**Background**

A builder of 2U rack servers needs a processor cooler with its own fan for boards with an AM4 or AM5 socket. The chassis fans alone can't cool the hottest processors. The board lies flat, and air runs from front to rear.

**Goals**

- Carry off 170 W with the processor's lid below 85 °C and air entering at 35 °C.
- Run without a break for five years.
- Press on the lid with 200 to 400 N in all, however hard the fitter tightens.
- Let a technician replace the fan without lifting the cooler off the processor.
- Leave the factory for no more than 35 USD at 20,000 a year.

**Constraints**

- Room, centred on the socket: 85 mm across the airflow, 130 mm along it, and 72 mm above the lid.
- Mass: at most 500 g, because servers ship with the cooler fitted.
- Processor: package 40 x 40 mm. The face that meets its lid must be flat within 0.05 mm.
- Mounting: the board's backplate has four threaded posts, 6-32 UNC, on a pattern of 54 mm across the airflow by 90 mm along it. Their tops lie 5.7 mm below the lid on the preliminary drawing.
- Power: a four-pin fan header, 12 V, at most 2 A.
- Service: one cross-head driver with a 6 mm shank, used from straight above with the server's lid off.
- The maker is a heat-sink shop. New tooling must pay for itself within a year, and one person does the final assembly with hand tools.

---

**What 170 W asks for**

The lid may run 50 K above the inlet air. I allow the air a rise of 15 K, which takes 170 / (1150 x 15) = 0.0099 m³/s, about 21 CFM. That leaves 35 K for paste, metal, solder and the air film on the fins.

Fins standing on a solid base are the simple answer. At 55 mm tall and 0.3 mm thick in aluminium, with an assumed film coefficient of 50 W/m²K, they would work at only about 45% of their area. Heat pipes bring the heat up into level fins instead. A 6 mm pipe carries about 40 W. Four would have to carry 42.5 W each, so there are five, at 34 W each. That assumes an even share and round pipe; the maker must confirm it for pipes pressed flat.

**Where the fan can stand**

A 70 mm fan on edge, with 5 mm of base under it, would stand 75 mm above the lid, over the 72 mm allowed. Two 60 mm fans abreast need 120 mm of width. So it is one 60 x 60 x 25 mm fan.

At one end of a single long stack, the fan would fill the last 25 mm of the room, from 40 to 65 mm from the socket's centre. The posts lie at 45 mm along and 27 mm across, so the fan would cover two of the screws. It therefore stands in the middle, between two equal stacks, and each pipe becomes a U with a leg in both. One fin die and one bracket die then make both ends, which helps to pay for the tooling.

I choose a bought fan with two ball bearings, rated at 72.8 CFM free, 463 Pa shut off and 70,000 h. It draws up to 2 A, all that the header gives.

**Five pipes over one processor**

The pipes are pressed to 7.7 x 3 mm where they cross the processor, and lie 8 mm apart. Together they span 4 x 8 + 7.7 = 39.7 mm, the width of the package.

Their legs must spread out, or the fins' corners stay cold. The centre pipe rises 27.5 mm from the middle and the next two at 50 mm. The outer two turn outward by 33° and rise 26.6 mm off the centre line. No point of a fin is then more than about 18 mm from a leg's centre. All bends have a 15 mm radius. The pipes are bought sealed, bent, flattened and plated.

**Copper only where the heat crosses**

A base wholly of copper would be simple, but the base plate weighs about 45 g in aluminium and would weigh about 150 g in copper. That would take the cooler from 415 g to about 520 g, past the limit, and cost more.

So the base plate is aluminium 6063, 73 x 109 x 3 mm, with a window through which the pipes reach a copper contact plate of 44 x 79 x 1.8 mm. Two rails under the base plate centre the copper, whose face stands 0.5 mm below them. The base plate is sawn from an extruded profile with the rails on it and then milled.

The window weakens the middle. A copper cover, 58 x 25 x 0.6 mm, is soldered across the pipes' tops and into a shallow recess on both sides, so that cover, pipes and contact plate bridge the gap together. The fan clears it by 0.4 mm.

**Fins that leave the screws open**

Each stack has 31 aluminium fins, 0.3 mm thick at a pitch of 1.5 mm. The two stacks give about 0.28 m² (62 fins x 2 faces x 23 cm²). The fins are 74 mm wide beside the fan and narrow to 35 mm between the screws, with a scallop of 5.2 mm radius round each screw's axis.

At this volume a progressive die should pay. It pierces the holes, draws a collar round each one as high as the gap, folds the side edges down and hooks fin to fin. Each hole has a notch, through which a needle lays solder paste along the pipe.

**One low-temperature reflow**

Sealed pipes hold water, whose pressure climbs steeply with heat: about 8 bar at 170 °C, but over 30 bar at the 240 °C of common lead-free solder. Tin-bismuth paste flows at about 170 °C. One reflow joins contact plate, base plate, pipes, cover and fins, which saves labour. The aluminium pieces are nickel plated so that solder wets them. Heat can warp the sandwich, so the contact face is fly-cut after the reflow.

**A clamp that ignores torque**

A screw that simply clamps would pass the fitter's torque on to the processor. Here each captive screw has a shoulder that lands on its post and fixes the length of a spring. The screw travels 3.7 mm and presses the spring from 12.3 to 8.6 mm; its free length is 12.6 mm.

With 1.1 mm wire, 6.6 mm mean diameter and three open turns, the rate is 81,500 x 1.1⁴ / (8 x 6.6³ x 3) = 17.3 N/mm. Four springs give 4 x 17.3 x 4.0 = 277 N. A height error of 0.6 mm either way moves that to between 235 and 318 N. At the top of that range the wire carries about 1,000 MPa, against a static limit of about 1,220 MPa.

The base plate's sides are narrowest beside the ends of the outer slots, where a strip 8.3 mm wide and 4.3 mm thick is left on each side. Two springs at 80 N, 21.6 mm away, give 3,460 N·mm. Over a section modulus of 51 mm³ that is 68 MPa, well below the alloy's yield of about 170 MPa, without counting the copper or the web inside the slots.

**A fan that lifts out**

Two folded steel brackets, 0.8 mm thick, hold the fan by its corner holes with nylon push rivets, which need no tool. Their wings flare from the fan's width towards the fins', and a top flange closes most of the gap above. Four M3 screws hold their feet to the base plate. The brackets stop 0.6 mm short of the fins, so fan and brackets lift out together.

**Order of assembly**

1. Contact plate into a fixture, paste, then the base plate.
2. Five pipes, then the cover.
3. Both fin stacks down the legs to a stop; paste into the notches.
4. Reflow, wash, fly-cut.
5. Brackets riveted to the fan; that group lowered in and screwed down.
6. Seats, springs and socket screws from above, clips from below.

**Check against the brief**

- Lid below 85 °C at 170 W: to be tested. The fan's free flow is over three times the need, but its flow through both stacks has to be measured.
- Five years: not shown yet. The fan's rating covers it, 70,000 h against 43,800 h, but its maker must confirm that for the air behind the front stack, at about 43 °C.
- Clamp load: met by calculation, 235 to 318 N against 200 to 400 N. That leaves 15% for the springs' own scatter, and their order must hold them to it. The post height is preliminary; if it changes, the screw's shoulder must change too.
- Fan replacement: met, with four screws from above. The spare fan comes riveted to its own pair of brackets.
- Room: met, at 74 x 118 mm and 65 mm above the lid, of 85 x 130 mm and 72 mm.
- Mass: met, 415 g of 500 g.
- Flatness: to be tested on each cooler after the fly-cut. Under load I expect the face to bow by about 0.03 mm towards the lid's corners, also to be tested.
- Header: 2 A in steady running, with no margin. The starting peak isn't known; the fan's maker has to show that it stays within 2 A too. A 1 A desktop header won't do.
- Driver: met, with one No. 2 driver for all eight screws. A 6 mm shank clears the fins by 2.2 mm at the socket screws. At the foot screws it clears the fan by 0.5 mm and the stowed spare lead by only 0.2 mm; no tie holds that lead in the model yet, and one must be added. Low M3 heads with a 3 mm recess would need a second, smaller tip, so the foot screws have pan heads 2 mm high, which take a No. 2 recess like the socket screws'.
- Cost: not costed. The aluminium base, shared dies, single reflow and bought fan and pipes serve it. Quotes must be set against the 35 USD before release.
- Tooling: payback within a year isn't worked out; the dies' price has to be set against their saving on 20,000 coolers.
- Final assembly: met, by one person with hand tools: rivets pushed in, foot screws driven, and clips pressed on against 17.3 x 0.3 = 5 N a spring.

I accept three weak spots. The fan is loud at full speed, about 65 dBA. Some air slips under the fins, where it cools little but the pipe bends and the base plate. The brackets' mouths cover up to 2 mm of the fan's bore at top and bottom.

design.py (build123d, millimetres) builds the pieces and their assembly, and ends with product, the parts list, where each made piece names the folder of its shop programs. Its other words: bodies: what moves as one, the first standing still; joins: how the copies of a body hold; joints: a tree, each at 0 in the pose drawn; holds_by: the pair that keeps a setting, or hand, or load; flexible: thin and springy; stops: copies that meet at the end of a range; springs: their two ends; order: each copy with the way it comes from, and how far; show: about six seconds of the product at work; stands: false if it is held, hung or bolted down; mounted: what a wall, door or bench holds; prop: only held or worked on; hosted: borne by the machine named in part_of; part_of: the larger machine; yearly: how many are made in a year; spec: the ratings, loads, sizes and flows of such a product; tools: tool points with their payload.

FILE: design.py
"""2U server CPU cooler: five heat pipes carry the heat into two fin stacks, with a 60 mm fan between them."""
from math import cos, radians, sin, tan

from build123d import *


# Base plate; its top face is the deck, from which heights are measured
PLATE_W, PLATE_L, PLATE_T, PLATE_R = 73, 109, 3, 0.8
RAIL_L, RAIL_H, RAIL_GAP = 79, 1.3, 44.2  # the rails centre the contact plate, and solder fills the gaps
SOCKET_X, SOCKET_Y, SOCKET_HOLE = 54, 90, 5.5  # AM4/AM5 backplate posts
SLOT_W, SLOT_RUN, SLOT_R = 8.3, 14, 3.5  # each slot runs on past the start of its pipe's bend
TONGUE_R = 1  # where the slots merge into one window under the fan

# Contact plate, on the lid of an AM4/AM5 package; its face is fly-cut after the reflow
CONTACT_W, CONTACT_T, CONTACT_R = 44, 1.8, 1
CONTACT_L = RAIL_L
GROOVE_W, GROOVE_H, GROOVE_RUN = 8, 0.8, 7  # each pipe lies in a groove that runs on past the start of its bend
PACKAGE, PACKAGE_T, LID, LID_T = 40, 1.2, 37.5, 3.3  # the server's AM4/AM5 processor

# Pipe cover: soldered on the five pipes and into a recess on both sides, it bridges the window over the processor
COVER_W, COVER_L, COVER_T, COVER_R, COVER_PLAY = 58, 25, 0.6, 3.5, 0.3  # its top lies 0.4 under the fan

PIPE_D, PIPE_PITCH, PIPE_BEND = 6, 8, 15
PIPE_TIP = 0.5  # the ends are spun shut, and keep their full size into the top fin's collar
FLAT_W, FLAT_T = 7.7, PLATE_T  # pressed flat where they lie on the contact plate
SWELL, ROUND_AT = ((0, 0), (12, 0.16), (24, 0.66)), 36  # degrees into the bend, and how round it has grown there
NEAR_LEG, FAR_LEG = 27.5, 50  # from the middle of the fan
SPLAY = 33  # the outer pipes turn outward before they rise
SPLAY_X = PIPE_BEND * (1 - cos(radians(SPLAY)) + sin(radians(SPLAY)))
SPLAY_Y = PIPE_BEND * (sin(radians(SPLAY)) + cos(radians(SPLAY)))

# Fin stacks
FINS, FIN_T, FIN_PITCH, TOP = 31, 0.3, 1.5, 60.2
WIDE_W, NOSE_W, FIN_R = 74, 35, 1.5
FIN_START, WIDE_END, NOSE_END = 16.4, 42.3, 59
SCALLOP_R = 5.2  # lets a driver down to each socket screw
NICK_W, NICK_D = 7, 0.2  # where the fin is cut from its carrier
WIDE_LOCK, NOSE_LOCK, LOCK_W = 22.7, 54, 1.2  # at these windows the die hooks each fin into the next; hooks left out
FIN_HOLE = PIPE_D + 0.1  # room for solder
NOTCH_W, NOTCH_AT = 3.5, 3  # open to the hole: a needle lays solder paste down it; wide enough to draw its collar

FAN_S, FAN_T, FAN_R, FAN_FLANGE, FAN_PITCH, FAN_HOLE = 60, 25, 4, 4, 50, 4.3
FAN_BARREL, FAN_BORE, FAN_HUB, BLADES, TIP_GAP = 62.4, 57, 31, 7, 0.7
BLADE_ROOT, BLADE_TIP, CAMBERS = (60, 21), (42, 27), (1.2, 2.4)  # lean and chord
FLARE, FLARE_L = 1.3, 4  # the barrel widens toward the inlet
ARROW_L, ARROW_W, ARROW_DEPTH = 14, 7, 0.3  # moulded in the top, it points to the chassis exhaust
STRUTS, STRUT_W, STRUT_T, STRUT_ANGLE = 4, 3, 3, 33
FAN_Z = TOP - FAN_S / 2
LEAD_D, LEAD_BEND, LEAD_EXIT = 2.6, 3.8, (27.4, -18.5)  # it leaves near the board; places are in the fan's plane
LOOP_LAYERS, LOOP_ENDS, LOOP_W, PLUG_AT = (31.5, 34.4), (-10, 28.5), 8.2, (33.3, -15)  # 185 of lead, as it is stowed
PLUG_W, PLUG_T, PLUG_L, PLUG_PITCH, PLUG_KEY = 10.2, 4.8, 12.7, 2.54, 7  # four-pin PWM fan connector

# Fan brackets
SHEET, BEND_R = 0.8, 0.6
FACE_W, FACE_LOW, WING_ANGLE, WING_L = 59, 1.8, 22, 6.6  # the wings flare from the fan's width to the fins'
HOOD_W, HOOD_D, HOOD_RELIEF = 57, 3.3, 1.8  # top flange that closes the gap to the fins
MOUTH_D, MOUTH_W, MOUTH_H = 62, 55, 53
FOOT_START, FOOT_END, FOOT_R = 0.6, 7, 0.5
FOOT_X, FOOT_Y = 33.5, 8.6
FOOT_SLOT_W, FOOT_SLOT_L = 3.5, 4  # takes up the scatter of the fan's depth and of two bends
FOOT_SCREW_D, FOOT_SCREW_L, FOOT_HEAD_D, FOOT_HEAD_H = 3, 5, 5.5, 2
FOOT_RECESS_W, FOOT_RECESS_H = 3.6, 1.6  # No. 2, as in the socket screws, so that one driver turns them all
RIVET_HEAD_D, RIVET_HEAD_H = 7, 0.8  # rivet and pin have a head each
RIVET_BULGE, RIVET_RAMP, RIVET_TIP, RIVET_SLIT = 5.3, 0.6, 3.2, 1.2
PIN_D, PIN_BARB, PIN_TIP = 2.4, 3, 1  # the pin's barb catches behind the legs

# Sprung socket screws
HEAD_D, HEAD_H, RECESS_H, SHANK_D, SHANK_BELOW = 7.5, 3, 2.4, 5, 3.8
THREAD_D, THREAD_L, THREAD_PITCH, THREAD_TIP = 3.5, 4.2, 0.794, 0.5  # 6-32 UNC
CLIP_GROOVE, CLIP_D, CLIP_T = 4, 9, 0.7  # DIN 6799
SEAT_D, SEAT_BORE, SEAT_H = 8, 5.3, 2.3
SPRING_D, SPRING_WIRE, SPRING_COILS, SPRING_L = 7.7, 1.1, 3, 12.3  # three open turns take the stroke without a set; right-handed
STROKE = THREAD_L - THREAD_TIP  # the tips just enter the posts as the plate meets the lid, 5.7 above them
SPRING_FREE = 12.6  # after the stroke the four springs press with 280 N
GRIP = SPRING_L + SEAT_H + PLATE_T  # from under the head to the clip
SHOULDER = GRIP + SHANK_BELOW  # lands on the backplate's post and fixes the spring's length

DECK = PLATE_T + SHANK_BELOW + THREAD_L  # the screw tips lie at z = 0
SOCKET_HOLES = [(x * SOCKET_X / 2, y * SOCKET_Y / 2) for y in (-1, 1) for x in (-1, 1)]
FOOT_HOLES = [(x * FOOT_X, y * FOOT_Y) for y in (-1, 1) for x in (-1, 1)]
FAN_HOLES = [(x * FAN_PITCH / 2, FAN_Z + z * FAN_PITCH / 2) for z in (-1, 1) for x in (-1, 1)]
LEGS = [(0, NEAR_LEG)] + [(s * x, y) for s in (-1, 1) for x, y in ((PIPE_PITCH, FAR_LEG), (2 * PIPE_PITCH + SPLAY_X, NEAR_LEG))]

# The outer pipe's centre line: where it turns outward, where it starts to rise, and where its slot and groove end
KNEE = Vector(2 * PIPE_PITCH, NEAR_LEG - SPLAY_Y + PIPE_BEND * tan(radians(SPLAY / 2)))
SPLAY_WAY = Vector(0, 1).rotate(Axis.Z, -SPLAY)
RISE = KNEE + SPLAY_WAY * PIPE_BEND * tan(radians(SPLAY / 2))
SLOT_END, GROOVE_END = RISE + SPLAY_WAY * SLOT_RUN, RISE + SPLAY_WAY * GROOVE_RUN

# Flanges of one fin, as (x, from y, to y)
FLANGES = [(s * w / 2, a, b) for s in (-1, 1)
           for w, start, lock, end in ((WIDE_W, FIN_START, WIDE_LOCK, WIDE_END), (NOSE_W, WIDE_END, NOSE_LOCK, NOSE_END))
           for a, b in ((start, lock - LOCK_W / 2), (lock + LOCK_W / 2, end - FIN_R))]

# A bracket's wing: x runs along it from the end of its bend, y leaves its face on the fan's side
WING = Pos(FACE_W / 2, -BEND_R - SHEET) * Rot(0, 0, -WING_ANGLE) * Pos(0, BEND_R + SHEET)


def window_corners():
    """Five slots side by side merge into one window: its corners as (x, y, radius), anticlockwise."""
    half, side = SLOT_W / 2, SPLAY_WAY.rotate(Axis.Z, -90) * SLOT_W / 2
    near, far = NEAR_LEG - PIPE_BEND + SLOT_RUN, FAR_LEG - PIPE_BEND + SLOT_RUN
    inner, outer, corner = PIPE_PITCH - half, PIPE_PITCH + half, half * tan(radians(SPLAY / 2))
    fork = KNEE.Y + corner + (SLOT_W - PIPE_PITCH) / tan(radians(SPLAY))
    quarter = [(KNEE.X + half, KNEE.Y - corner, PIPE_BEND - half), *[(p.X, p.Y, SLOT_R) for p in (SLOT_END + side, SLOT_END - side)],
               (outer, fork, TONGUE_R), (outer, far, SLOT_R), (inner, far, SLOT_R), (inner, near, TONGUE_R)]
    end = quarter + [(-x, y, r) for x, y, r in quarter[::-1]]
    return end + [(-x, -y, r) for x, y, r in end]


def make_base_plate():
    with BuildPart() as plate:
        with BuildSketch():
            RectangleRounded(PLATE_W, PLATE_L, PLATE_R)
        extrude(amount=-PLATE_T)
        with BuildSketch(Plane.XY.offset(-PLATE_T)):  # rails on both sides of the contact plate
            Rectangle(PLATE_W, RAIL_L)
            Rectangle(RAIL_GAP, RAIL_L, mode=Mode.SUBTRACT)
        extrude(amount=-RAIL_H)
        with BuildSketch():
            with BuildLine():
                FilletPolyline([(x, y) for x, y, _ in window_corners()], radius=[r for *_, r in window_corners()], close=True)
            make_face()
        extrude(amount=-PLATE_T - RAIL_H, mode=Mode.SUBTRACT)
        with BuildSketch():  # recess of the pipe cover, level with the pipes' tops
            RectangleRounded(COVER_W + 2 * COVER_PLAY, COVER_L + 2 * COVER_PLAY, COVER_R)
        extrude(amount=-GROOVE_H, mode=Mode.SUBTRACT)
        with Locations(SOCKET_HOLES):
            Hole(SOCKET_HOLE / 2)
        with Locations(FOOT_HOLES):
            Hole(FOOT_SCREW_D / 2)  # tapped M3
    return plate.part


def groove_lines():
    """Centre lines of the five grooves, from left to right, each running toward +y."""
    near, far = [leg - PIPE_BEND + GROOVE_RUN for leg in (NEAR_LEG, FAR_LEG)]
    straight = [Polyline((x, -y), (x, y)) for x, y in ((-PIPE_PITCH, far), (0, near), (PIPE_PITCH, far))]
    corners = [(GROOVE_END.X, -GROOVE_END.Y), (KNEE.X, -KNEE.Y), (KNEE.X, KNEE.Y), (GROOVE_END.X, GROOVE_END.Y)]
    left, right = [FilletPolyline([(s * x, y) for x, y in corners], radius=PIPE_BEND) for s in (-1, 1)]
    return [line.wire() for line in (left, *straight, right)]


def groove(line):
    with BuildPart() as room:
        with BuildSketch(Plane.XY.offset(CONTACT_T - GROOVE_H)):
            SlotArc(line, GROOVE_W)
        extrude(amount=FLAT_T, dir=(0, 0, 1))
        fillet(room.edges().group_by(Axis.Z)[0], FLAT_T / 2)
    return room.part


def make_contact_plate():
    grooves = [groove(line) for line in groove_lines()]
    with BuildPart() as plate:
        with BuildSketch():
            RectangleRounded(CONTACT_W, CONTACT_L, CONTACT_R)
        extrude(amount=CONTACT_T)
        for room in grooves:
            add(room, mode=Mode.SUBTRACT)
    return plate.part


def make_pipe_cover():
    with BuildPart() as cover:
        with BuildSketch():
            RectangleRounded(COVER_W, COVER_L, COVER_R)
        extrude(amount=COVER_T)
    return cover.part


def make_processor():
    """The top of its lid lies on z = 0."""
    with BuildPart() as processor:
        with BuildSketch():
            RectangleRounded(LID, LID, 2)
        extrude(amount=-LID_T)
        with BuildSketch(Plane.XY.offset(-LID_T)):
            Rectangle(PACKAGE, PACKAGE)
        extrude(amount=-PACKAGE_T)
    return processor.part


def make_heat_pipe(run, splay=0):
    """A U: flat for `run` each way from the middle, it turns out by `splay`, rises and grows round."""
    with BuildPart() as pipe:
        start = Plane((0, run, -GROOVE_H - FLAT_T / 2), (1, 0, 0), (0, 1, 0))
        with BuildSketch(start) as flat:
            SlotOverall(FLAT_W, FLAT_T)
        extrude(amount=-run)
        if splay:
            pivot = Axis((PIPE_BEND, run, 0), (0, 0, -1))
            revolve(flat.sketch.face(), pivot, splay)
            start = Plane(Pos(pivot.position) * Rot(0, 0, -splay) * Pos(-pivot.position) * start.location)
        bend = start.location * Pos(0, -PIPE_BEND)
        at = lambda angle: Plane(bend * Rot(angle, 0, 0) * Pos(0, PIPE_BEND))
        for angle, grown in SWELL:
            with BuildSketch(at(angle)):
                SlotOverall(FLAT_W + (PIPE_D - FLAT_W) * grown, FLAT_T + (PIPE_D - FLAT_T) * grown)
        with BuildSketch(at(ROUND_AT)) as round_end:
            Circle(PIPE_D / 2)
        loft()
        revolve(round_end.sketch.face(), Axis(bend.position, start.x_dir), 90 - ROUND_AT)
        with BuildSketch(at(90)):
            Circle(PIPE_D / 2)
        extrude(amount=TOP - at(90).origin.Z)
        chamfer(pipe.edges().sort_by(Axis.Z)[-1], PIPE_TIP)
        mirror(about=Plane.XZ)
    return pipe.part


def make_centre_pipe():
    return make_heat_pipe(NEAR_LEG - PIPE_BEND)


def make_long_pipe():
    return make_heat_pipe(FAR_LEG - PIPE_BEND)


def make_outer_pipe():
    return make_heat_pipe(NEAR_LEG - SPLAY_Y, SPLAY)


def fin_sketch():
    with BuildSketch() as fin:
        for width, end in ((WIDE_W, WIDE_END), (NOSE_W, NOSE_END)):
            with Locations((0, FIN_START)):
                Rectangle(width, end - FIN_START, align=(Align.CENTER, Align.MIN))
            fillet(fin.vertices().group_by(Axis.Y)[-1], FIN_R)
        with Locations([(x, y) for x, y in SOCKET_HOLES if y > 0]):
            Circle(SCALLOP_R, mode=Mode.SUBTRACT)
        with Locations((0, NOSE_END)):
            Rectangle(NICK_W, 2 * NICK_D, mode=Mode.SUBTRACT)
    return fin.sketch


def keyhole_sketch(wall=0):
    """A pipe's hole and its paste notch as one opening, or the outside of the collar round it."""
    with BuildSketch() as keyhole:
        Circle(FIN_HOLE / 2 + wall)
        with Locations((0, -NOTCH_AT / 2)):  # in line with the air, so that its collar blocks none
            SlotCenterToCenter(NOTCH_AT, NOTCH_W + 2 * wall, rotation=90)
    return keyhole.sketch


def make_fin_stack():
    """Upside down, as it is zipped: the top fin lies on z = 0."""
    with BuildPart() as stack:
        with BuildSketch(*[Plane.XY.offset(k * FIN_PITCH) for k in range(FINS)]):
            add(fin_sketch())
        extrude(amount=FIN_T)
        with BuildSketch():  # flanges and collars reach the next fin with no seam
            for x, a, b in FLANGES:
                with Locations((x, a)):
                    Rectangle(FIN_T, b - a, align=(Align.MAX if x > 0 else Align.MIN, Align.MIN))
            with Locations(LEGS):
                add(keyhole_sketch(FIN_T))  # the collar runs on round the notch
        extrude(amount=FINS * FIN_PITCH)
        with BuildSketch():
            with Locations(LEGS):
                add(keyhole_sketch())
        extrude(amount=FINS * FIN_PITCH, mode=Mode.SUBTRACT)
    return stack.part


def mouth_sketch():
    with BuildSketch() as mouth:
        Circle(MOUTH_D / 2)
        Rectangle(MOUTH_W, MOUTH_H, mode=Mode.INTERSECT)
    return mouth.sketch


def foot_corners():
    """The flat of the right foot, from the end of its bend."""
    inner, outer = [(WING * Pos(along, BEND_R)).position for along in (FOOT_START, WING_L)]
    return [(inner.X, inner.Y), (inner.X, FOOT_END), (outer.X, FOOT_END), (outer.X, outer.Y)]


def bend_sketch(angle):
    """Section of a bend about the origin, from +y toward +x."""
    with BuildSketch() as section:
        with BuildLine():
            arcs = [CenterArc((0, 0), r, 90, -angle) for r in (BEND_R, BEND_R + SHEET)]
            Line(arcs[0] @ 0, arcs[1] @ 0)
            Line(arcs[0] @ 1, arcs[1] @ 1)
        make_face()
    return section.sketch


def make_fan_bracket():
    """The fan lies on y = 0; wings and hood open toward the fins at -y."""
    outer = BEND_R + SHEET
    with BuildPart() as bracket:
        with BuildSketch(Plane.XY.offset(FACE_LOW)):  # half of the face and its bend
            Rectangle(FACE_W / 2, SHEET, align=(Align.MIN, Align.MAX))
            with Locations((FACE_W / 2, -outer)):
                add(bend_sketch(WING_ANGLE))
            with Locations(WING):
                Rectangle(WING_L, SHEET, align=(Align.MIN, Align.MAX))
        extrude(amount=TOP - FACE_LOW)
        with Locations((0, 0, TOP)):
            Box(FACE_W, 4 * SHEET, 2 * HOOD_RELIEF, mode=Mode.SUBTRACT)
        with BuildSketch(Plane.YZ):  # hood
            with Locations((-outer, TOP - outer)):
                add(bend_sketch(90))
                with Locations((BEND_R, 0)):
                    Rectangle(SHEET, HOOD_RELIEF - outer, align=(Align.MIN, Align.MAX))
                with Locations((0, BEND_R)):
                    Rectangle(HOOD_D - outer, SHEET, align=(Align.MAX, Align.MIN))
        extrude(amount=HOOD_W / 2)
        with BuildSketch(Plane(WING * Plane.YZ.offset(FOOT_START).location)):  # the foot's bend
            with Locations((BEND_R, outer)):
                add(bend_sketch(90), rotation=180)
            with Locations((0, outer)):
                Rectangle(SHEET, FACE_LOW - outer, align=(Align.MAX, Align.MIN))
        extrude(amount=WING_L - FOOT_START)
        with BuildSketch() as foot:
            Polygon(*foot_corners()[::-1], align=None)
            fillet(foot.vertices().group_by(Axis.Y)[-1], FOOT_R)
            with Locations((FOOT_X, FAN_T / 2 - FOOT_Y)):
                SlotOverall(FOOT_SLOT_L, FOOT_SLOT_W, rotation=90, mode=Mode.SUBTRACT)
        extrude(amount=SHEET)
        mirror(about=Plane.YZ)
        with BuildSketch(Plane.XZ):
            with Locations((0, FAN_Z)):
                add(mouth_sketch())
            with Locations(FAN_HOLES):
                Circle(FAN_HOLE / 2)
        extrude(amount=SHEET, mode=Mode.SUBTRACT)
    return bracket.part


def make_fan_frame():
    """The outlet lies on z = 0, and the air flows toward -z."""
    barrel, inlet = FAN_BARREL / 2, FAN_T - FAN_FLANGE
    with BuildPart() as frame:
        with BuildSketch(Plane.XZ):
            Polygon((0, 0), (barrel, 0), (barrel, inlet - FLARE_L), (barrel + FLARE, inlet), (0, inlet), align=None)
        revolve(axis=Axis.Z)
        Box(FAN_S, FAN_S, 2 * FAN_T, mode=Mode.INTERSECT)
        with BuildSketch(Plane.XY, Plane.XY.offset(inlet)):
            RectangleRounded(FAN_S, FAN_S, FAN_R)
            with GridLocations(FAN_PITCH, FAN_PITCH, 2, 2):
                Circle(FAN_HOLE / 2, mode=Mode.SUBTRACT)
        extrude(amount=FAN_FLANGE)
        Hole(FAN_BORE / 2)
        chamfer(frame.faces().sort_by(Axis.Z)[-1].inner_wires().sort_by(SortBy.LENGTH)[-1].edges(), 1)  # inlet mouth
        with BuildSketch():  # motor seat and struts
            Circle(FAN_HUB / 2)
            with PolarLocations(FAN_BORE / 4 + 0.5, STRUTS, STRUT_ANGLE):
                Rectangle(FAN_BORE / 2, STRUT_W)
        extrude(amount=STRUT_T)
        with BuildSketch(Plane((0, FAN_S / 2, FAN_T / 2), (0, 0, -1), (0, 1, 0))):  # arrow
            Rectangle(ARROW_L / 2, ARROW_W / 3, align=(Align.MAX, Align.CENTER))
            Polygon((0, -ARROW_W / 2), (ARROW_L / 2, 0), (0, ARROW_W / 2), align=None)
        extrude(amount=-ARROW_DEPTH, mode=Mode.SUBTRACT)
    return frame.part


def make_fan_rotor():
    low, high = STRUT_T + 0.4, FAN_T - 0.5
    middle, tip = (low + high) / 2, FAN_BORE / 2 - TIP_GAP
    with BuildPart() as blade:
        for r, lean, chord in ((FAN_HUB / 2 - 2, *BLADE_ROOT), (tip + 1, *BLADE_TIP)):
            with BuildSketch(Plane((r, 0, middle), (0, cos(radians(lean)), sin(radians(lean))), (1, 0, 0))):
                with BuildLine():
                    for camber in CAMBERS:
                        ThreePointArc((-chord / 2, 0), (0, camber), (chord / 2, 0))
                make_face()
        loft()
        with Locations((0, 0, middle)):
            Cylinder(tip, high - low, mode=Mode.INTERSECT)
    with BuildPart() as rotor:
        with Locations((0, 0, middle)):
            Cylinder(FAN_HUB / 2, high - low)
        fillet(rotor.edges().group_by(Axis.Z)[-1], 1.5)
        with PolarLocations(0, BLADES):
            add(blade.part)
    return rotor.part


def make_fan_lead():
    """Ground, 12 V, speed signal and PWM in one sleeve, looped beside the fan and clear of the foot screws."""
    middle = FAN_T / 2
    plug = Plane((*PLUG_AT, middle), (1, 0, 0), (0, -1, 0))
    (first, second), (low, high) = LOOP_LAYERS, LOOP_ENDS
    near, far = middle - LOOP_W / 2, middle + LOOP_W / 2
    with BuildPart() as lead:
        with BuildLine():
            FilletPolyline((*LEAD_EXIT, FAN_FLANGE), (*LEAD_EXIT, near), (first, low, near), (first, high, near),
                           (first, high, far), (first, low, far), (second, low, near), (second, high, near),
                           (second, high, far), (second, low, far), (PLUG_AT[0], PLUG_AT[1] - LEAD_D, middle + PLUG_PITCH), radius=LEAD_BEND)
        with BuildSketch(Plane.XY.offset(FAN_FLANGE)):
            with Locations(LEAD_EXIT):
                Circle(LEAD_D / 2)
        sweep()
        with BuildSketch(plug):
            Rectangle(PLUG_T, PLUG_W)
            with Locations((PLUG_T / 2, -PLUG_PITCH / 2)):
                with GridLocations(0, PLUG_KEY, 1, 2):
                    Rectangle(2, 0.5)  # key ribs
        extrude(amount=PLUG_L)
        with BuildSketch(plug.offset(PLUG_L)):
            with GridLocations(0, PLUG_PITCH, 1, 4):
                Rectangle(1, 1)
        extrude(amount=-PLUG_L / 2, mode=Mode.SUBTRACT)
    return lead.part


def make_snap_rivet():
    """As set: the pin has spread both legs against the holes, and their ramps draw the fan's flange tight on the bracket."""
    grip, bore = SHEET + FAN_FLANGE, PIN_D / 2
    with BuildPart() as rivet:
        with BuildSketch(Plane.XZ):
            Polygon((bore, RIVET_HEAD_H), (bore, -grip - RIVET_TIP), (bore + RIVET_RAMP, -grip - RIVET_TIP),
                    (RIVET_BULGE / 2, -grip - RIVET_RAMP), (FAN_HOLE / 2, -grip), (FAN_HOLE / 2, 0),
                    (RIVET_HEAD_D / 2, 0), (RIVET_HEAD_D / 2, RIVET_HEAD_H), align=None)
        revolve(axis=Axis.Z)
        with BuildSketch(Plane.XY.offset(-SHEET)):
            Rectangle(RIVET_SLIT, RIVET_HEAD_D)
        extrude(amount=-FAN_FLANGE - RIVET_TIP, mode=Mode.SUBTRACT)
    return rivet.part


def make_rivet_pin():
    stem, down = RIVET_HEAD_H + SHEET + FAN_FLANGE + RIVET_TIP, (Align.CENTER, Align.CENTER, Align.MAX)
    with BuildPart() as pin:
        Cylinder(RIVET_HEAD_D / 2, RIVET_HEAD_H, align=(Align.CENTER, Align.CENTER, Align.MIN))
        fillet(pin.edges().sort_by(Axis.Z)[-1], RIVET_HEAD_H - 0.2)
        Cylinder(PIN_D / 2, stem, align=down)
        with Locations((0, 0, -stem)):
            Cone(PIN_D / 3, PIN_BARB / 2, PIN_TIP, align=down)
    return pin.part


def cross_recess(width, depth):
    with BuildPart() as recess:
        Cone(width / 6, width / 2, depth, align=(Align.CENTER, Align.CENTER, Align.MAX))
        with BuildSketch():
            Rectangle(width, width / 5)
            Rectangle(width / 5, width)
            Rectangle(width / 3, width / 3, rotation=45)
        extrude(amount=-depth, mode=Mode.INTERSECT)
    return recess.part

def make_foot_screw():
    with BuildPart() as screw:
        Cylinder(FOOT_HEAD_D / 2, FOOT_HEAD_H, align=(Align.CENTER, Align.CENTER, Align.MIN))
        fillet(screw.edges().sort_by(Axis.Z)[-1], FOOT_HEAD_H - 0.3)
        Cylinder(FOOT_SCREW_D / 2, FOOT_SCREW_L, align=(Align.CENTER, Align.CENTER, Align.MAX))
        with Locations((0, 0, FOOT_HEAD_H)):
            add(cross_recess(FOOT_RECESS_W, FOOT_RECESS_H), mode=Mode.SUBTRACT)
    return screw.part


def make_socket_screw():
    down = (Align.CENTER, Align.CENTER, Align.MAX)
    with BuildPart() as screw:
        with Locations((0, 0, HEAD_H)):
            Cylinder(HEAD_D / 2, HEAD_H, align=down)
        chamfer(screw.edges().sort_by(Axis.Z)[-1], 0.3)
        Cylinder(SHANK_D / 2, SHOULDER, align=down)
        Cylinder(THREAD_D / 2, SHOULDER + THREAD_L, align=down)
        chamfer(screw.edges().sort_by(Axis.Z)[0], THREAD_TIP)
        with BuildSketch(Plane.XY.offset(-GRIP)):  # groove of the clip
            Circle(SHANK_D)
            Circle(CLIP_GROOVE / 2, mode=Mode.SUBTRACT)
        extrude(amount=-CLIP_T - 0.05, mode=Mode.SUBTRACT)
        with Locations((0, 0, HEAD_H)):
            add(cross_recess(SHANK_D, RECESS_H), mode=Mode.SUBTRACT)
    return screw.part


def make_clip():
    """Open toward +y."""
    with BuildPart() as clip:
        with BuildSketch():
            Circle(CLIP_D / 2)
            Circle(CLIP_GROOVE / 2, mode=Mode.SUBTRACT)
            Rectangle(0.85 * CLIP_GROOVE, CLIP_D, align=(Align.CENTER, Align.MIN), mode=Mode.SUBTRACT)
        extrude(amount=CLIP_T)
    return clip.part


def make_spring():
    with BuildPart() as spring:
        with BuildSketch():
            Circle(SPRING_D / 2)
            Circle(SPRING_D / 2 - SPRING_WIRE, mode=Mode.SUBTRACT)
        extrude(amount=SPRING_L)
    return spring.part


def make_spring_seat():
    with BuildPart() as seat:
        with BuildSketch():
            Circle(SEAT_D / 2)
            Circle(SEAT_BORE / 2, mode=Mode.SUBTRACT)
        extrude(amount=SEAT_H)
    return seat.part


if __name__ == "__main__":
    long_pipe, outer_pipe, stack, bracket = make_long_pipe(), make_outer_pipe(), make_fin_stack(), make_fan_bracket()
    rivet, foot_screw, screw, clip = make_snap_rivet(), make_foot_screw(), make_socket_screw(), make_clip()
    spring, seat, pin = make_spring(), make_spring_seat(), make_rivet_pin()
    deck = Pos(0, 0, DECK)
    ends = [deck, deck * Rot(0, 0, 180)]  # front, rear
    fan = deck * Location((0, FAN_T / 2, FAN_Z), (90, 0, 0))
    rivets = [end * Location((x, -FAN_T / 2 - SHEET, z), (90, 0, 0)) for end in ends for x, z in FAN_HOLES]
    lid = deck * Pos(0, 0, -PLATE_T - CONTACT_T)
    assembly = Compound(children=[
        deck * make_base_plate(),  # Base plate-1
        lid * make_contact_plate(),  # Contact plate-1
        deck * Pos(0, 0, -GROOVE_H) * make_pipe_cover(),  # Pipe cover-1
        deck * make_centre_pipe(),  # Centre heat pipe-1
        *[end * Pos(PIPE_PITCH, 0) * long_pipe for end in ends],  # Long heat pipe
        *[end * Pos(2 * PIPE_PITCH, 0) * outer_pipe for end in ends],  # Outer heat pipe
        *[end * Location((0, 0, TOP), (180, 0, 0)) * stack for end in ends],  # Fin stack
        *[end * Pos(0, -FAN_T / 2) * bracket for end in ends],  # Fan bracket
        fan * make_fan_frame(),  # Fan frame-1
        fan * make_fan_rotor(),  # Fan rotor-1
        fan * make_fan_lead(),  # Fan lead-1
        *[place * rivet for place in rivets],  # Snap rivet
        *[place * Pos(0, 0, RIVET_HEAD_H) * pin for place in rivets],  # Rivet pin
        *[deck * Pos(x, y, SHEET) * foot_screw for x, y in FOOT_HOLES],  # Foot screw
        *[deck * Pos(x, y) * seat for x, y in SOCKET_HOLES],  # Spring seat
        *[deck * Pos(x, y, SEAT_H) * spring for x, y in SOCKET_HOLES],  # Spring
        *[deck * Pos(x, y, SEAT_H + SPRING_L) * screw for x, y in SOCKET_HOLES],  # Socket screw
        *[deck * Location((x, y, -PLATE_T - CLIP_T), (0, 0, 180 * (y > 0))) * clip for x, y in SOCKET_HOLES],  # Clip
        lid * make_processor(),  # Processor-1
    ])

FAN = "axial fan 60 x 60 x 25, 12 V 24 W, 72.8 CFM, 463 Pa, 14000 rpm, two ball bearings, 4-pin PWM lead and plug"
RIVET = "nylon push pin rivet 4.2 x 8, expanding, for holes of 4.3, grip 4.5 to 5.5"
PIPES = ["Centre heat pipe-1", "Long heat pipe-1", "Long heat pipe-2", "Outer heat pipe-1", "Outer heat pipe-2"]
CORNERS = list(enumerate(SOCKET_HOLES, 1))
UP = [0, 0, 1]


def copies(name, first=1, last=4):
    return [f"{name}-{k}" for k in range(first, last + 1)]


product = {
    "name": "2U server CPU cooler",
    "yearly": 20000,
    "part_of": "2U server with an AM4 or AM5 socket",
    "stands": False,
    "mounted": ["Processor-1"],  # the cooler lies on it, and the four socket screws in the backplate hold it down
    "pieces": {
        "Base plate": {"folder": "base_plate", "material": "aluminium 6063-T6", "finish": "nickel"},
        "Contact plate": {"folder": "contact_plate", "material": "copper", "finish": "nickel"},
        "Pipe cover": {"folder": "pipe_cover", "material": "copper", "finish": "nickel"},
        "Fin stack": {"folder": "fin_stack", "material": "aluminium 1050-H14", "finish": "nickel"},
        "Fan bracket": {"folder": "fan_bracket", "material": "steel DC01", "finish": "black paint"},
        "Spring seat": {"folder": "spring_seat", "material": "PA6", "finish": "white plastic"},
        "Spring": {"folder": "spring", "material": "spring steel", "finish": "nickel"},
        "Centre heat pipe": {"bought": "heat pipe 6 x 167, sintered wick", "material": "copper", "finish": "nickel", "grams": 14},
        "Long heat pipe": {"bought": "heat pipe 6 x 212, sintered wick", "material": "copper", "finish": "nickel", "grams": 18},
        "Outer heat pipe": {"bought": "heat pipe 6 x 173, sintered wick", "material": "copper", "finish": "nickel", "grams": 15},
        "Fan frame": {"bought": FAN, "material": "PBT-GF30 V0", "finish": "black plastic", "grams": 40},
        "Fan rotor": {"bought": FAN, "material": "PBT-GF30 V0", "finish": "black plastic", "grams": 26},
        "Fan lead": {"bought": FAN, "material": "copper wire in pvc", "finish": "black plastic", "grams": 3},
        "Snap rivet": {"bought": RIVET, "material": "PA6", "finish": "black plastic", "grams": 0.12, "flexible": True},
        "Rivet pin": {"bought": RIVET, "material": "PA6", "finish": "black plastic", "grams": 0.08},
        "Foot screw": {"bought": "pan head screw M3x5, head 5.5 x 2, cross recess No. 2, with nylon locking patch", "material": "steel",
                       "finish": "nickel", "grams": 0.5,
                       "threads": [{"male": True, "d": FOOT_SCREW_D, "pitch": 0.5, "from": [0, 0, 0], "to": [0, 0, -FOOT_SCREW_L]}]},
        "Socket screw": {"bought": f"captive shoulder screw {SHANK_D} x {SHOULDER:g}, 6-32 UNC, cross recess No. 2", "material": "steel",
                         "finish": "nickel", "grams": 4.6, "hosted": True,
                         "threads": [{"male": True, "d": THREAD_D, "pitch": THREAD_PITCH, "from": [0, 0, -SHOULDER], "to": [0, 0, -SHOULDER - THREAD_L]}]},
        "Clip": {"bought": "DIN6799 4", "finish": "nickel"},
        "Processor": {"bought": "AM4 or AM5 processor 40 x 40, 170 W", "material": "copper", "finish": "nickel", "grams": 40, "prop": True},
    },
    "bodies": {"sink": ["Base plate-1"], "rotor": ["Fan rotor-1"],
               **{f"screw {k}": [f"Socket screw-{k}", f"Clip-{k}"] for k, _ in CORNERS}},
    "joins": [["Base plate-1", "Contact plate-1", "solder"],  # tin-bismuth paste on nickel plate, all in one reflow
              ["Base plate-1", "Pipe cover-1", "solder"],
              *[[pipe, other, "solder"] for pipe in PIPES for other in ("Contact plate-1", "Pipe cover-1", "Fin stack-1", "Fin stack-2")],
              ["Contact plate-1", "Processor-1", "rests"],
              *[[rivet, "Fan frame-1", "snap"] for rivet in copies("Snap rivet", 1, 8)],
              *[[f"Clip-{k}", f"Socket screw-{k}", "snap"] for k, _ in CORNERS]],
    "joints": [{"name": "fan", "type": "hinge", "on": "sink", "moves": "rotor", "at": [0, 0, DECK + FAN_Z], "axis": [0, -1, 0]},
               *[{"name": f"tighten {k}", "type": "slide", "on": "sink", "moves": f"screw {k}", "at": [x, y, DECK],
                  "axis": [0, 0, -1], "range": [0, STROKE], "holds_by": "load"} for k, (x, y) in CORNERS]],
    "stops": [{"joint": f"tighten {k}", "at": 0, "between": [f"Clip-{k}", "Base plate-1"]} for k, _ in CORNERS],
    "springs": [{"copy": f"Spring-{k}", "from": ["sink", [x, y, DECK + SEAT_H]], "to": [f"screw {k}", [x, y, DECK + SEAT_H + SPRING_L]]}
                for k, (x, y) in CORNERS],
    "order": [
        {"put": ["Contact plate-1"]},
        *[{"put": [copy], "from": UP, "travel": 20} for copy in ["Base plate-1", *PIPES, "Pipe cover-1"]],
        {"put": copies("Fin stack", 1, 2), "from": UP, "travel": 50},  # down to a fixture's stop; paste, reflow and fly-cut follow
        {"group": "fan", "steps": [
            {"put": ["Fan frame-1", "Fan rotor-1", "Fan lead-1"]},
            {"put": ["Fan bracket-1"], "from": [0, -1, 0], "travel": 15},
            {"put": copies("Snap rivet") + copies("Rivet pin"), "from": [0, -1, 0], "travel": 15},
            {"put": ["Fan bracket-2"], "from": [0, 1, 0], "travel": 15},
            {"put": copies("Snap rivet", 5, 8) + copies("Rivet pin", 5, 8), "from": [0, 1, 0], "travel": 15}]},
        {"put": ["@fan"], "from": UP, "travel": 65},
        *[{"put": copies(name), "from": UP, "travel": 75} for name in ("Foot screw", "Spring seat", "Spring", "Socket screw")],
        {"put": copies("Clip", 1, 2), "from": [0, -1, 0], "travel": 15},
        {"put": copies("Clip", 3, 4), "from": [0, 1, 0], "travel": 15},
        {"put": ["Processor-1"], "from": [0, 0, -1], "travel": 15}],
    "show": [*[{"move": {f"tighten {k}": depth for k in diagonal}, "seconds": 0.6}  # crosswise, a little at a time
               for depth in (STROKE / 2, STROKE) for diagonal in ((1, 4), (2, 3))],
             {"move": {"fan": 2160}, "seconds": 3.6, "steady": True}],
    "spec": {"size": [WIDE_W, 2 * NOSE_END, DECK + TOP], "grams": 415, "volts": 12, "watts": 24,  # height with the screw tips; the fan's supply
             "mates": [["Fan frame-1", "fan 60"], ["Fan bracket-1", "fan 60 seat"], ["Base plate-1", "holes 54 x 90"],
                       ["Socket screw-1", "6-32 UNC"], ["Fan lead-1", "4-pin PWM header"]],  # a server board's header, good for 2 A
             "swap": {"pull": UP, "grip": "Fin stack-1", "tools": True, "undo": copies("Socket screw")},  # server off, fan unplugged
             "air": {"in": [0, -1, 0], "watts": 170, "rise": 15, "inlet": 35}},
}
